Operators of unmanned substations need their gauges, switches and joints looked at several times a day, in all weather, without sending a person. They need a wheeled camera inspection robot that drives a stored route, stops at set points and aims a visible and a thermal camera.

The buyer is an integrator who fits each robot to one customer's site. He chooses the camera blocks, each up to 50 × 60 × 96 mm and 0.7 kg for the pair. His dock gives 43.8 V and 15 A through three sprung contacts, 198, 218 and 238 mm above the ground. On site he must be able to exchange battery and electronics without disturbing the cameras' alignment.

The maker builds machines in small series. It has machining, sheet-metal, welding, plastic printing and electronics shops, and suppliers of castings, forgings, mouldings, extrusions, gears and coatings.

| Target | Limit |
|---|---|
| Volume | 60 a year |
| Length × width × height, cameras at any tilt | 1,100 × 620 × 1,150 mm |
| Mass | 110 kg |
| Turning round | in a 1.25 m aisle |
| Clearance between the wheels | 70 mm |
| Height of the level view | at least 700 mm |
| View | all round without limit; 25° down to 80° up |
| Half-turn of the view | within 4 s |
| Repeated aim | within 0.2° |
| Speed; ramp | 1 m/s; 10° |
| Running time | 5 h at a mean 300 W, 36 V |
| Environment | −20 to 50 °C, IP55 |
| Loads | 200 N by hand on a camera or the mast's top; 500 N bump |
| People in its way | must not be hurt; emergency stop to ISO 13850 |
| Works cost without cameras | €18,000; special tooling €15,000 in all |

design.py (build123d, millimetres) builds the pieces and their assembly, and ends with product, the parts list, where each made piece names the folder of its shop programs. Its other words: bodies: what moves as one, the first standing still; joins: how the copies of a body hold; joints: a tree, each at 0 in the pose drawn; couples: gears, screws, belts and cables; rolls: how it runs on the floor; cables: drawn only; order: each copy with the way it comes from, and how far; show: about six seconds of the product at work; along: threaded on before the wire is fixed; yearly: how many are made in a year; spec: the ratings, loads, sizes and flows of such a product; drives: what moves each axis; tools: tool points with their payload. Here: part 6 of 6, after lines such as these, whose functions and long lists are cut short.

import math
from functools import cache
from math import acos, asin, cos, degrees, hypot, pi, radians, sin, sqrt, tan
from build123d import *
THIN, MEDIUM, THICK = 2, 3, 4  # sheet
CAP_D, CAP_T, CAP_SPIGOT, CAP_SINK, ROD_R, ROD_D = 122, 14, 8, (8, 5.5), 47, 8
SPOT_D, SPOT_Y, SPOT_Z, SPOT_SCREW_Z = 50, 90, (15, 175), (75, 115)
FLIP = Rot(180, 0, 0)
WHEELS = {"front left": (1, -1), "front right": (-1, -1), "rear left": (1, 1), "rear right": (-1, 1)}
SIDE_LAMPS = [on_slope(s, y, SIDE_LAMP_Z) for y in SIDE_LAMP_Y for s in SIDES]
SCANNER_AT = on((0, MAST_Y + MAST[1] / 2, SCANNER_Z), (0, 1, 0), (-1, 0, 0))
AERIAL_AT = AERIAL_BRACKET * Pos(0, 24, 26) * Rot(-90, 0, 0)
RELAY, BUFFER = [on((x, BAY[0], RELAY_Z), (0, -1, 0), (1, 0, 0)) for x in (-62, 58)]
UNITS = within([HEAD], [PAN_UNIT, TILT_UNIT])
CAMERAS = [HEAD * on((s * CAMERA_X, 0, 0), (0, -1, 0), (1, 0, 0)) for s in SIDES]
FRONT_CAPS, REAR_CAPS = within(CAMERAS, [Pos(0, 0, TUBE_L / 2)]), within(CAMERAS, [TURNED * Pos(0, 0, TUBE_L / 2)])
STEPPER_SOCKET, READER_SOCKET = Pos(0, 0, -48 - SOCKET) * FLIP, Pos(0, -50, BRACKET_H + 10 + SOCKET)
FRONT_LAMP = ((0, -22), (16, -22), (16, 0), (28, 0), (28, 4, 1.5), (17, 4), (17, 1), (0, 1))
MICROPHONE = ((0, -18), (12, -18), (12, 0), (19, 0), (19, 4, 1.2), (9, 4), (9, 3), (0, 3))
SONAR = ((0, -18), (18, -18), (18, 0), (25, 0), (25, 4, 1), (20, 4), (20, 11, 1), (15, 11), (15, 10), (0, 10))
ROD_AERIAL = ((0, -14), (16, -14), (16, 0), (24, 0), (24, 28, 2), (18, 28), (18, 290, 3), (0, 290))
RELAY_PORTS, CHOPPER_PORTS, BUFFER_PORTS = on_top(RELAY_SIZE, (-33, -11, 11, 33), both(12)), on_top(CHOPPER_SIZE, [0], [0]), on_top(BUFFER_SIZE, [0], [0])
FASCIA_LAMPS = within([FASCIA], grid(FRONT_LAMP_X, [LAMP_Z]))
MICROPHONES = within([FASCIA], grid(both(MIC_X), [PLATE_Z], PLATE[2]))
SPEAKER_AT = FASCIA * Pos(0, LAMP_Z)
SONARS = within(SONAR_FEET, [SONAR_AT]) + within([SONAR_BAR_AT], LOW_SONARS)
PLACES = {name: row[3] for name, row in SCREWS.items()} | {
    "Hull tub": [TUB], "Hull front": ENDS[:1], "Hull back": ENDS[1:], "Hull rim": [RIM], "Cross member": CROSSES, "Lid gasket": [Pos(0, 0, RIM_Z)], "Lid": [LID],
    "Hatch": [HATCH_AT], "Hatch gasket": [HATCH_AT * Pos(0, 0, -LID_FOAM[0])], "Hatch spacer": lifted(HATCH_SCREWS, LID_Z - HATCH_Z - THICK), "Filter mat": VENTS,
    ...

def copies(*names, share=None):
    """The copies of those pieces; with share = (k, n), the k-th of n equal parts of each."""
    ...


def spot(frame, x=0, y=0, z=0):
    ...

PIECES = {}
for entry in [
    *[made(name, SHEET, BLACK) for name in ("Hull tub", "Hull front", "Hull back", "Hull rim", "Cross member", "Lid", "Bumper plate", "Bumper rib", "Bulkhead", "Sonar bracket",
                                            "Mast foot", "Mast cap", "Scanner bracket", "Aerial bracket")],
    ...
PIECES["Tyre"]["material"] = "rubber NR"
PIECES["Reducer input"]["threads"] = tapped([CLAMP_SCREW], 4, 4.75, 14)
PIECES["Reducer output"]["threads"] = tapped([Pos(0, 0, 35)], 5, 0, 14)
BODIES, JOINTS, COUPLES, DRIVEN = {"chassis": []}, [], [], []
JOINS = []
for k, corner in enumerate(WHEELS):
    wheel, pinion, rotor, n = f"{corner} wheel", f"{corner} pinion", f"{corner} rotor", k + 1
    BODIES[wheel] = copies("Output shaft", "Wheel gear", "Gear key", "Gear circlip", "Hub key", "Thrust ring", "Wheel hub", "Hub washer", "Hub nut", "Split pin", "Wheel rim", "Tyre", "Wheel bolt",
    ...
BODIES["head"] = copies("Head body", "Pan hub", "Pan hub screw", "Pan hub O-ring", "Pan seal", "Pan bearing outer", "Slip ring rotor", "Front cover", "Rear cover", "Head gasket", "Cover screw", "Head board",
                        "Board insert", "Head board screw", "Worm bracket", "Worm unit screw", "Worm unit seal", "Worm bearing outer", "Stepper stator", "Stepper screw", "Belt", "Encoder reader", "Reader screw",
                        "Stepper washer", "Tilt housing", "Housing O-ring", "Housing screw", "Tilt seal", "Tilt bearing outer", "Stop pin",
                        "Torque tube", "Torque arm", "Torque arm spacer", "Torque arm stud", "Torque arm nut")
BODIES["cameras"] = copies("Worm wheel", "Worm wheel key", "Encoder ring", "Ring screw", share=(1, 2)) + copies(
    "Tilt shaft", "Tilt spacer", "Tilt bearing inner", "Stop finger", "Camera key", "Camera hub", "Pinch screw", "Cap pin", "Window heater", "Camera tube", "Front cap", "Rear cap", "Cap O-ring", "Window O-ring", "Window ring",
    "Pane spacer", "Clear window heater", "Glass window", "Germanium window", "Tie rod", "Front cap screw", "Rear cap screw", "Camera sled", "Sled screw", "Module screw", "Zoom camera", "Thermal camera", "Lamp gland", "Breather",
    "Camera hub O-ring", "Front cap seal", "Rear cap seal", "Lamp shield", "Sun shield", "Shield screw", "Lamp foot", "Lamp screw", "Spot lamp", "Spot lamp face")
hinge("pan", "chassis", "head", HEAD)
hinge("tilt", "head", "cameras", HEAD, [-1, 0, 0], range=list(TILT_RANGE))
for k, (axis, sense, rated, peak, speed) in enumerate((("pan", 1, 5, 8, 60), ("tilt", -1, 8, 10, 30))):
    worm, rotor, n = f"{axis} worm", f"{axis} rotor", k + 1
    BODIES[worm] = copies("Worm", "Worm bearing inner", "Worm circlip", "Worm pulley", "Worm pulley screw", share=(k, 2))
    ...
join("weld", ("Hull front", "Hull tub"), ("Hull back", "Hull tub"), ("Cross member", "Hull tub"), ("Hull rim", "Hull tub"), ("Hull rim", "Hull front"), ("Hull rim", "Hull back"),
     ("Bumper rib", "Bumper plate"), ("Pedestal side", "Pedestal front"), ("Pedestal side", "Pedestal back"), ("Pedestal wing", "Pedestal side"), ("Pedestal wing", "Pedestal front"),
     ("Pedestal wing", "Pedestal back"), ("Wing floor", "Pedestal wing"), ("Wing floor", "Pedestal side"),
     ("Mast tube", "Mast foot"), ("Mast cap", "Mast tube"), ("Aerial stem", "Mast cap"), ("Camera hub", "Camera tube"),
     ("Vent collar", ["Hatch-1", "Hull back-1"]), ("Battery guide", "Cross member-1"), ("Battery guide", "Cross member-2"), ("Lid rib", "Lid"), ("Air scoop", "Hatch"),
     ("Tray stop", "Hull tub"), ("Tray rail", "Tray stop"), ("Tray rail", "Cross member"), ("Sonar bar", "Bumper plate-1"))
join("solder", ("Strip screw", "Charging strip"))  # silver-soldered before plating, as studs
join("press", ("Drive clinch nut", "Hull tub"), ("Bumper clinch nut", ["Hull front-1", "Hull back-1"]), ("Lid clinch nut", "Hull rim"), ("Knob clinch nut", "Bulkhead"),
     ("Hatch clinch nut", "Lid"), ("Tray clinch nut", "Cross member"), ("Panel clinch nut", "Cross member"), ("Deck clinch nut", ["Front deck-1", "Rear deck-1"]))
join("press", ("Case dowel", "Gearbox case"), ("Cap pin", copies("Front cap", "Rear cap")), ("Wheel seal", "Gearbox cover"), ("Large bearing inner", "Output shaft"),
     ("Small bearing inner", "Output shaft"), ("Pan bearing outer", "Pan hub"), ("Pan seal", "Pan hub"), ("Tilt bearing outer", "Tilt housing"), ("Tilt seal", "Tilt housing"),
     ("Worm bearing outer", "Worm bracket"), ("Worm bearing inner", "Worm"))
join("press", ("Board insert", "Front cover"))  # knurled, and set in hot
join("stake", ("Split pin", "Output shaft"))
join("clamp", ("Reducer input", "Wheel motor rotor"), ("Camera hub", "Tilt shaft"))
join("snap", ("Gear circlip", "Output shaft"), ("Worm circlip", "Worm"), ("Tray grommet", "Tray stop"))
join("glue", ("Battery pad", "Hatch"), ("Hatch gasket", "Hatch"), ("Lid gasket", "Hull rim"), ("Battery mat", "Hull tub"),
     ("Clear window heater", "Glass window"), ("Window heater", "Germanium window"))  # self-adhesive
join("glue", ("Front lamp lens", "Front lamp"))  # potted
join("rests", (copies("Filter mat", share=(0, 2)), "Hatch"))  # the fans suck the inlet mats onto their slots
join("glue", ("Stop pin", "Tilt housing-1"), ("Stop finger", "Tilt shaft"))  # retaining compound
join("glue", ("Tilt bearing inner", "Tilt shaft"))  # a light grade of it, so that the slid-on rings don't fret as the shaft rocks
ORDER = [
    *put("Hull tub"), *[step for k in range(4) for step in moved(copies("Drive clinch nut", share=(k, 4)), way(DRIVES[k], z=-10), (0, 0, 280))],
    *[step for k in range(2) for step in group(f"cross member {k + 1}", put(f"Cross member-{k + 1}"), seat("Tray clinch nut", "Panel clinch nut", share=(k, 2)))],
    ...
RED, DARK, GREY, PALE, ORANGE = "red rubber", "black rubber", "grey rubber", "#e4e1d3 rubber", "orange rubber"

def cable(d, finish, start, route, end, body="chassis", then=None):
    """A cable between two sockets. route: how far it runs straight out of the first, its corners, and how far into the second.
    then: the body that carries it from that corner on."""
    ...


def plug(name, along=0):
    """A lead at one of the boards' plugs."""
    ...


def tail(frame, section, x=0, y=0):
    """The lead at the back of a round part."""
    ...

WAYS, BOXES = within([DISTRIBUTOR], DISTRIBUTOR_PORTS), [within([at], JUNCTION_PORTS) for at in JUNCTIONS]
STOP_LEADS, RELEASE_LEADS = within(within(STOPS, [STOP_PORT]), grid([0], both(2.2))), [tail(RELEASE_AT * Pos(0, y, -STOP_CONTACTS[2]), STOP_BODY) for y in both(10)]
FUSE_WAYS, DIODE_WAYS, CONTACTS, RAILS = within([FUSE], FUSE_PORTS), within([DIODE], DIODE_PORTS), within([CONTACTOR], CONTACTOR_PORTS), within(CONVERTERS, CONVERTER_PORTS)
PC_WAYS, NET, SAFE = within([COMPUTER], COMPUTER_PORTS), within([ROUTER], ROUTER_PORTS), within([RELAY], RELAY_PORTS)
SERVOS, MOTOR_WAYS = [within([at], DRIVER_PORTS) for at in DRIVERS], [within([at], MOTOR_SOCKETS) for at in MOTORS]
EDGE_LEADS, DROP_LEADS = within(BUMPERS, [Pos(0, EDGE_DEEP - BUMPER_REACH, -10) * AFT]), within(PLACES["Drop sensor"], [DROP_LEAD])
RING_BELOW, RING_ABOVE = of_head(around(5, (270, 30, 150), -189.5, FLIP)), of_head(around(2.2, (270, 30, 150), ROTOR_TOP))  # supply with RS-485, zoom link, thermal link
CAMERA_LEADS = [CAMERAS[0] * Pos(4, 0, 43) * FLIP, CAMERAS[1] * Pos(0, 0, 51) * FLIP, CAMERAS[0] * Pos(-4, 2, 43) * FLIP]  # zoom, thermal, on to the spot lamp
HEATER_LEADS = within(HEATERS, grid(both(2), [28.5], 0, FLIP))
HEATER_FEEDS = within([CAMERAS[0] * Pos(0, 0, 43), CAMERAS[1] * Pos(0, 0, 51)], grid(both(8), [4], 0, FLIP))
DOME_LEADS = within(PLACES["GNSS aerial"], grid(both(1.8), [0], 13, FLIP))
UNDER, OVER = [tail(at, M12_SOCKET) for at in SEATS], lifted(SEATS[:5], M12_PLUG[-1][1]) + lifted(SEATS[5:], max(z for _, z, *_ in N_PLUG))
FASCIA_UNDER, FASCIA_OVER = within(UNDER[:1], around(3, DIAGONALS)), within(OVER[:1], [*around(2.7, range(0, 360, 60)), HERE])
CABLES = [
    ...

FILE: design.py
    cable(3, DARK, EDGE_LEADS[1], [3, (0, 418, 130), (0, 377, 130), (-93, 255, 213), (-156, 134, 303), (-159, -68, 317), (-146, -102, 292), 11], SAFE[5]),
    cable(4, DARK, SAFE[1], [17, (-158, -89, 302), (-143, 150, 350), 31], plug("stop")),
    cable(3, DARK, CONTACTS[3], [18, (148, 156, 314), (153, 145, 317), (159, -142, 295), (4, -119, 230), (-36, -109, 199), 16], SAFE[4]),
    cable(3, DARK, CONTACTS[1], [13, 42], plug("contactor")),
    cable(3, DARK, SAFE[0], [23, 12], SERVOS[0][5]),
    cable(3, DARK, SERVOS[0][6], [17, 18], SERVOS[1][6]),
    cable(3, DARK, SAFE[2], [12, (69, -98, 259), (141, -85, 293), (146, -80, 300), (159, 143, 301), 13], SERVOS[3][5]),
    cable(3, DARK, SERVOS[2][6], [17, 18], SERVOS[3][6]),
    cable(4, DARK, RELEASE_LEADS[1], [8, 27], plug("release")),
    cable(3, DARK, RELEASE_LEADS[0], [5, (-64, 258, 353), (-144, 118, 350), (-152, -91, 299), 12], SAFE[3]),
    cable(3.5, DARK, BUFFER * BUFFER_PORTS[0], [15, (-157, -84, 299), (-151, 123, 328), 23], plug("buffer")),
    cable(3, DARK, plug("brakes", -7.5), [20, (-64, 259, 341), (-146, 123, 338), (-145, -83, 299), (-140, -99, 291), 9], MOTOR_WAYS[0][2]),
    cable(3, DARK, plug("brakes", -2.5), [34, (-54, 320, 296), 9], MOTOR_WAYS[2][2]),
    cable(3, DARK, plug("brakes", 2.5), [29, (6, 313, 306), (20, 309, 292), (61, 236, 287), 15], MOTOR_WAYS[3][2]),
    cable(3, DARK, plug("brakes", 7.5), [27, (143, 119, 333), (151, -93, 321), (142, -145, 293), 9], MOTOR_WAYS[1][2]),
    # CAN, and the wheel motors
    cable(3.5, GREY, plug("CAN", 3), [40, (-44, 332, 300), 99], SERVOS[2][2]),
    cable(3.5, GREY, SERVOS[2][4], [14, 14], SERVOS[3][4]),
    cable(3.5, GREY, plug("CAN", -3), [20, (65, 178, 354), (148, 118, 359), (154, -101, 307), 14], SERVOS[1][2]),
    cable(3.5, GREY, SERVOS[1][4], [14, 14], SERVOS[0][4]),
    cable(5.5, ORANGE, MOTOR_WAYS[0][0], [130, (-62, -124, 238), 18], SERVOS[0][0]),
    cable(4.5, GREY, MOTOR_WAYS[0][1], [21, (-62, -130, 267), 15], SERVOS[0][1]),
    cable(5.5, ORANGE, MOTOR_WAYS[1][0], [29, (69, -130, 243), 17], SERVOS[1][0]),
    cable(4.5, GREY, MOTOR_WAYS[1][1], [23, (76, -130, 243), 14], SERVOS[1][1]),
    cable(5.5, ORANGE, MOTOR_WAYS[2][0], [38, (-92, 222, 251), 13], SERVOS[2][0]),
    cable(4.5, GREY, MOTOR_WAYS[2][1], [50, (-89, 232, 254), 10], SERVOS[2][1]),
    cable(5.5, ORANGE, MOTOR_WAYS[3][0], [42, (97, 169, 243), 22], SERVOS[3][0]),
    cable(4.5, GREY, MOTOR_WAYS[3][1], [105, (88, 159, 248), 19], SERVOS[3][1]),
    # Drop sensors and low sonars
    cable(3, DARK, tail(SONARS[7], SONAR), [7, (-4, -360, 128), (-4, -320, 128), (-88, -193, 203), (-147, -114, 301), (-152, -46, 317), (-157, 56, 333), (-147, 130, 335), 20], plug("low sonars", -8)),
    cable(3, DARK, tail(SONARS[8], SONAR), [2, (0, -353, 126), (0, -317, 126), (-68, -226, 170), (-150, -115, 306), (-156, 104, 352), 19], plug("low sonars")),
    cable(3, DARK, tail(SONARS[9], SONAR), [7, (4, -360, 128), (4, -317, 128), (85, -264, 185), (159, -152, 300), (151, 114, 343), (-81, 167, 364), 17], plug("low sonars", 8)),
    cable(3, DARK, DROP_LEADS[0], [35, (-4, -363, 124), (-4, -310, 124), (123, -250, 204), (156, -94, 320), (152, 110, 354), (47, 181, 360), 19], plug("front bumper", 2)),
    cable(3, DARK, DROP_LEADS[1], [1, (4, -364, 124), (4, -318, 124), (2, -311, 136), (-68, -258, 243), (-143, -107, 295), (-151, 122, 360), 33], plug("front bumper", -2)),
    cable(3, DARK, DROP_LEADS[2], [49, (3, 426, 124), (3, 380, 124), (19, 315, 302), 30], plug("rear bumper", 2)),
    cable(3, DARK, DROP_LEADS[3], [49, (-3, 426, 124), (-3, 380, 124), (-32, 304, 331), 25], plug("rear bumper", -2)),
    # Decks and pedestal
    cable(4, DARK, plug("front deck"), [48, (141, 121, 359), (140, -61, 356), (52, -177, 347), (52, -177, 408), 14], BOXES[0][8]),
    cable(4, DARK, plug("rear deck"), [21, (51, 266, 351), (51, 266, 413), 14], BOXES[1][5]),
    cable(3, DARK, tail(SONARS[0], SONAR), [34, 5], BOXES[0][0]),
    cable(3, DARK, tail(SONARS[1], SONAR), [34, 6], BOXES[0][3]),
    cable(3, DARK, tail(SONARS[2], SONAR), [6, 26], BOXES[0][9]),
    cable(3, DARK, tail(SONARS[3], SONAR), [2, (-58, -228, 422), 7], BOXES[0][1]),
    cable(3, DARK, tail(SONARS[4], SONAR), [6, 21], BOXES[0][10]),
    cable(3, DARK, tail(SONARS[5], SONAR), [15, 8], BOXES[1][11]),
    cable(3, DARK, tail(SONARS[6], SONAR), [11, 9], BOXES[1][9]),
    cable(3, DARK, SIDE_LAMPS[0] * FLIP, [6, 14], BOXES[0][2]),
    cable(3, DARK, SIDE_LAMPS[1] * FLIP, [6, (51, -181, 400), 11], BOXES[0][11]),
    cable(3, DARK, SIDE_LAMPS[2] * FLIP, [6, 23], BOXES[1][8]),
    cable(3, DARK, SIDE_LAMPS[3] * FLIP, [6, (56, 262, 398), 12], BOXES[1][6]),
    cable(2.5, DARK, tail(FASCIA_LAMPS[0], FRONT_LAMP), [5, (-73, -150, 539), 7], FASCIA_OVER[2]),
    cable(2.5, DARK, tail(FASCIA_LAMPS[1], FRONT_LAMP), [3, 8], FASCIA_OVER[3]),
    cable(2.5, DARK, tail(FASCIA_LAMPS[2], FRONT_LAMP), [5, 8], FASCIA_OVER[0]),

    cable(2.5, DARK, tail(FASCIA_LAMPS[3], FRONT_LAMP), [7, 9], FASCIA_OVER[1]),
    cable(2.5, GREY, tail(MICROPHONES[0], MICROPHONE), [2, 11], FASCIA_OVER[4]),
    cable(2.5, GREY, tail(MICROPHONES[1], MICROPHONE), [4, 11], FASCIA_OVER[5]),
    cable(2.5, DARK, SPEAKER_AT * Pos(0, 0, -MEDIUM - 30) * FLIP, [3, 9], FASCIA_OVER[6]),
    cable(3, DARK, FASCIA_UNDER[1], [9, 9], BOXES[0][5]),
    cable(3, GREY, FASCIA_UNDER[0], [9, (20, -162, 411), (48, -172, 399), (48, -172, 351), (-50, -125, 348), 18], PC_WAYS[0]),
    cable(3, GREY, FASCIA_UNDER[3], [9, (20, -153, 412), (50, -168, 399), (50, -168, 351), (-31, -134, 355), 23], PC_WAYS[1]),
    cable(3, DARK, FASCIA_UNDER[2], [11, (53, -172, 401), (53, -172, 350), (16, -121, 356), 14], PC_WAYS[2]),
    # Network, and the mast
    cable(4.5, GREY, PC_WAYS[4], [45, 21], NET[3]),
    cable(4.5, DARK, plug("head"), [27, (-141, 122, 358), (-144, -57, 355), (43, -139, 350), (55, -166, 339), (55, -166, 404), 13], UNDER[1]),
    cable(4.5, GREY, NET[6], [19, (60, -170, 339), (60, -170, 402), (55, -151, 411), 12], UNDER[2]),
    cable(4.5, GREY, NET[7], [16, (59, -176, 347), (59, -176, 401), 10], UNDER[3]),
    cable(4.5, DARK, NET[5], [17, (141, -53, 345), (144, 110, 336), (50, 273, 347), (50, 273, 405), 14], UNDER[4]),
    cable(3, DARK, NET[0], [12, (152, -23, 335), (140, 119, 348), (55, 276, 348), (55, 276, 399), 8], UNDER[5]),
    cable(3, DARK, NET[1], [12, (148, -37, 339), (141, 113, 352), (60, 273, 351), (60, 273, 397), 6], UNDER[6]),
    cable(3, DARK, NET[4], [12, (139, -111, 334), (144, 4, 324), (140, 116, 323), (87, 199, 345), (60, 267, 352), (60, 267, 396), 5], UNDER[7]),
    cable(4.5, DARK, OVER[1], [9, 9], RING_BELOW[0]),
    cable(4.5, GREY, OVER[2], [9, 9], RING_BELOW[2]),
    cable(4.5, GREY, OVER[3], [9, 9], RING_BELOW[1]),
    cable(5, DARK, OVER[4], [20, (0, 293, 639), (0, 336, 639), 10], SCANNER_AT * Pos(0, -45, 60) * Rot(90, 0, 0)),
    cable(3, DARK, OVER[5], [20, (-7, 235, 488), (-7, 193, 488), 9], tail(AERIAL_AT, ROD_AERIAL)),
    cable(3, DARK, OVER[6], [3, 25], DOME_LEADS[0]),
    cable(3, DARK, OVER[7], [2, (30, 283, 552), (3, 265, 680), 10], DOME_LEADS[1]),
    # Head
    cable(3.5, DARK, RING_ABOVE[0], [127, 15], plug("link"), "head"),
    cable(3, DARK, PLACES["Stepper stator"][0] * STEPPER_SOCKET, [14, (-34, -248, 772), 18], plug("pan motor"), "head"),
    cable(3, GREY, UNITS[0] * READER_SOCKET, [12, 13], plug("pan encoder"), "head"),
    cable(3, DARK, PLACES["Stepper stator"][1] * STEPPER_SOCKET, [25, 79], plug("tilt motor"), "head"),
    cable(3, GREY, UNITS[1] * READER_SOCKET, [12, 65], plug("tilt encoder"), "head"),
    cable(3.5, GREY, RING_ABOVE[2], [126, (-28, -136, 813), (-47, -140, 785), (-27, -175, 790), (-30, -181, 817), (-128, -180, 816), 7], CAMERA_LEADS[0], "head", ("cameras", 3)),
    cable(3.5, GREY, RING_ABOVE[1], [131, (-20, -132, 788), (-42, -141, 775), (-35, -184, 780), (-24, -181, 818), (136, -182, 817), 8], CAMERA_LEADS[1], "head", ("cameras", 3)),
    cable(3.5, PALE, CAMERA_LEADS[2], [3, (-146, -67, 840), (-149, 13, 840), (-150, 13, 888), 8], CAMERAS[0] * Pos(0, SPOT_Y, SPOT_Z[0] - 10) * FLIP, "cameras"),
    cable(1.5, RED, HEATER_FEEDS[0], [10, (-154, -231, 855), 11], HEATER_LEADS[0], "cameras"),
    cable(1.5, DARK, HEATER_FEEDS[1], [10, (-142, -231, 855), 11], HEATER_LEADS[1], "cameras"),
    cable(1.5, RED, HEATER_FEEDS[2], [10, (141, -239, 855), 11], HEATER_LEADS[2], "cameras"),
    cable(1.5, DARK, HEATER_FEEDS[3], [10, (155, -239, 855), 11], HEATER_LEADS[3], "cameras"),
]

product = {
    "name": "Wheeled camera inspection robot for outdoor substation patrol",
    "yearly": 60,
    "pieces": PIECES,
    "bodies": BODIES,
    "joins": JOINS,
    "joints": JOINTS,
    "couples": COUPLES,
    "drives": DRIVEN,
    "rolls": {"along": [0, -1, 0], "wheels": [[f"{corner} wheel", f"Tyre-{k + 1}"] for k, corner in enumerate(WHEELS)]},
    # It carries only its sensors; the payload allows for heavier camera blocks, and stands at one lens
    "tools": [{"on": "Front cap-1", "at": spot(FRONT_CAPS[0], 0, -50, CAP_T), "payload_kg": 0.7}],
    "cables": CABLES,
    "order": ORDER,
    "show": [{"move": {"roll": 500}, "seconds": 1.6}, {"move": {"pan": 70, "tilt": 25}, "seconds": 1.2}, {"move": {"pan": -110, "tilt": 75}, "seconds": 1.8},
             {"move": {"pan": 0, "tilt": -25}, "seconds": 1.4}, {"move": {"roll": 0, "tilt": 0}, "seconds": 1.4}],
    "spec": {"size": [574, 976, 932], "grams": 95000, "volts": 36, "watts": 300, "run_hours": 5, "ip": 55, "use": "vehicle, outdoor", "celsius": [-20, 50],
             "hot": dict.fromkeys(copies("Window heater", "Clear window heater"), 40),
             "loads": [{"joint": "front left wheel", "newton_metres": 45}, {"on": "Front cap-2", "newtons": 200, "way": [0, 0, -1]},  # peak torque; a hand on a camera,
                       {"on": "Mast cap-1", "newtons": 200, "way": [0, -1, 0]}, {"on": "Bumper plate-1", "newtons": 500, "way": [0, 1, 0]}]},  # on the mast; a bump
}
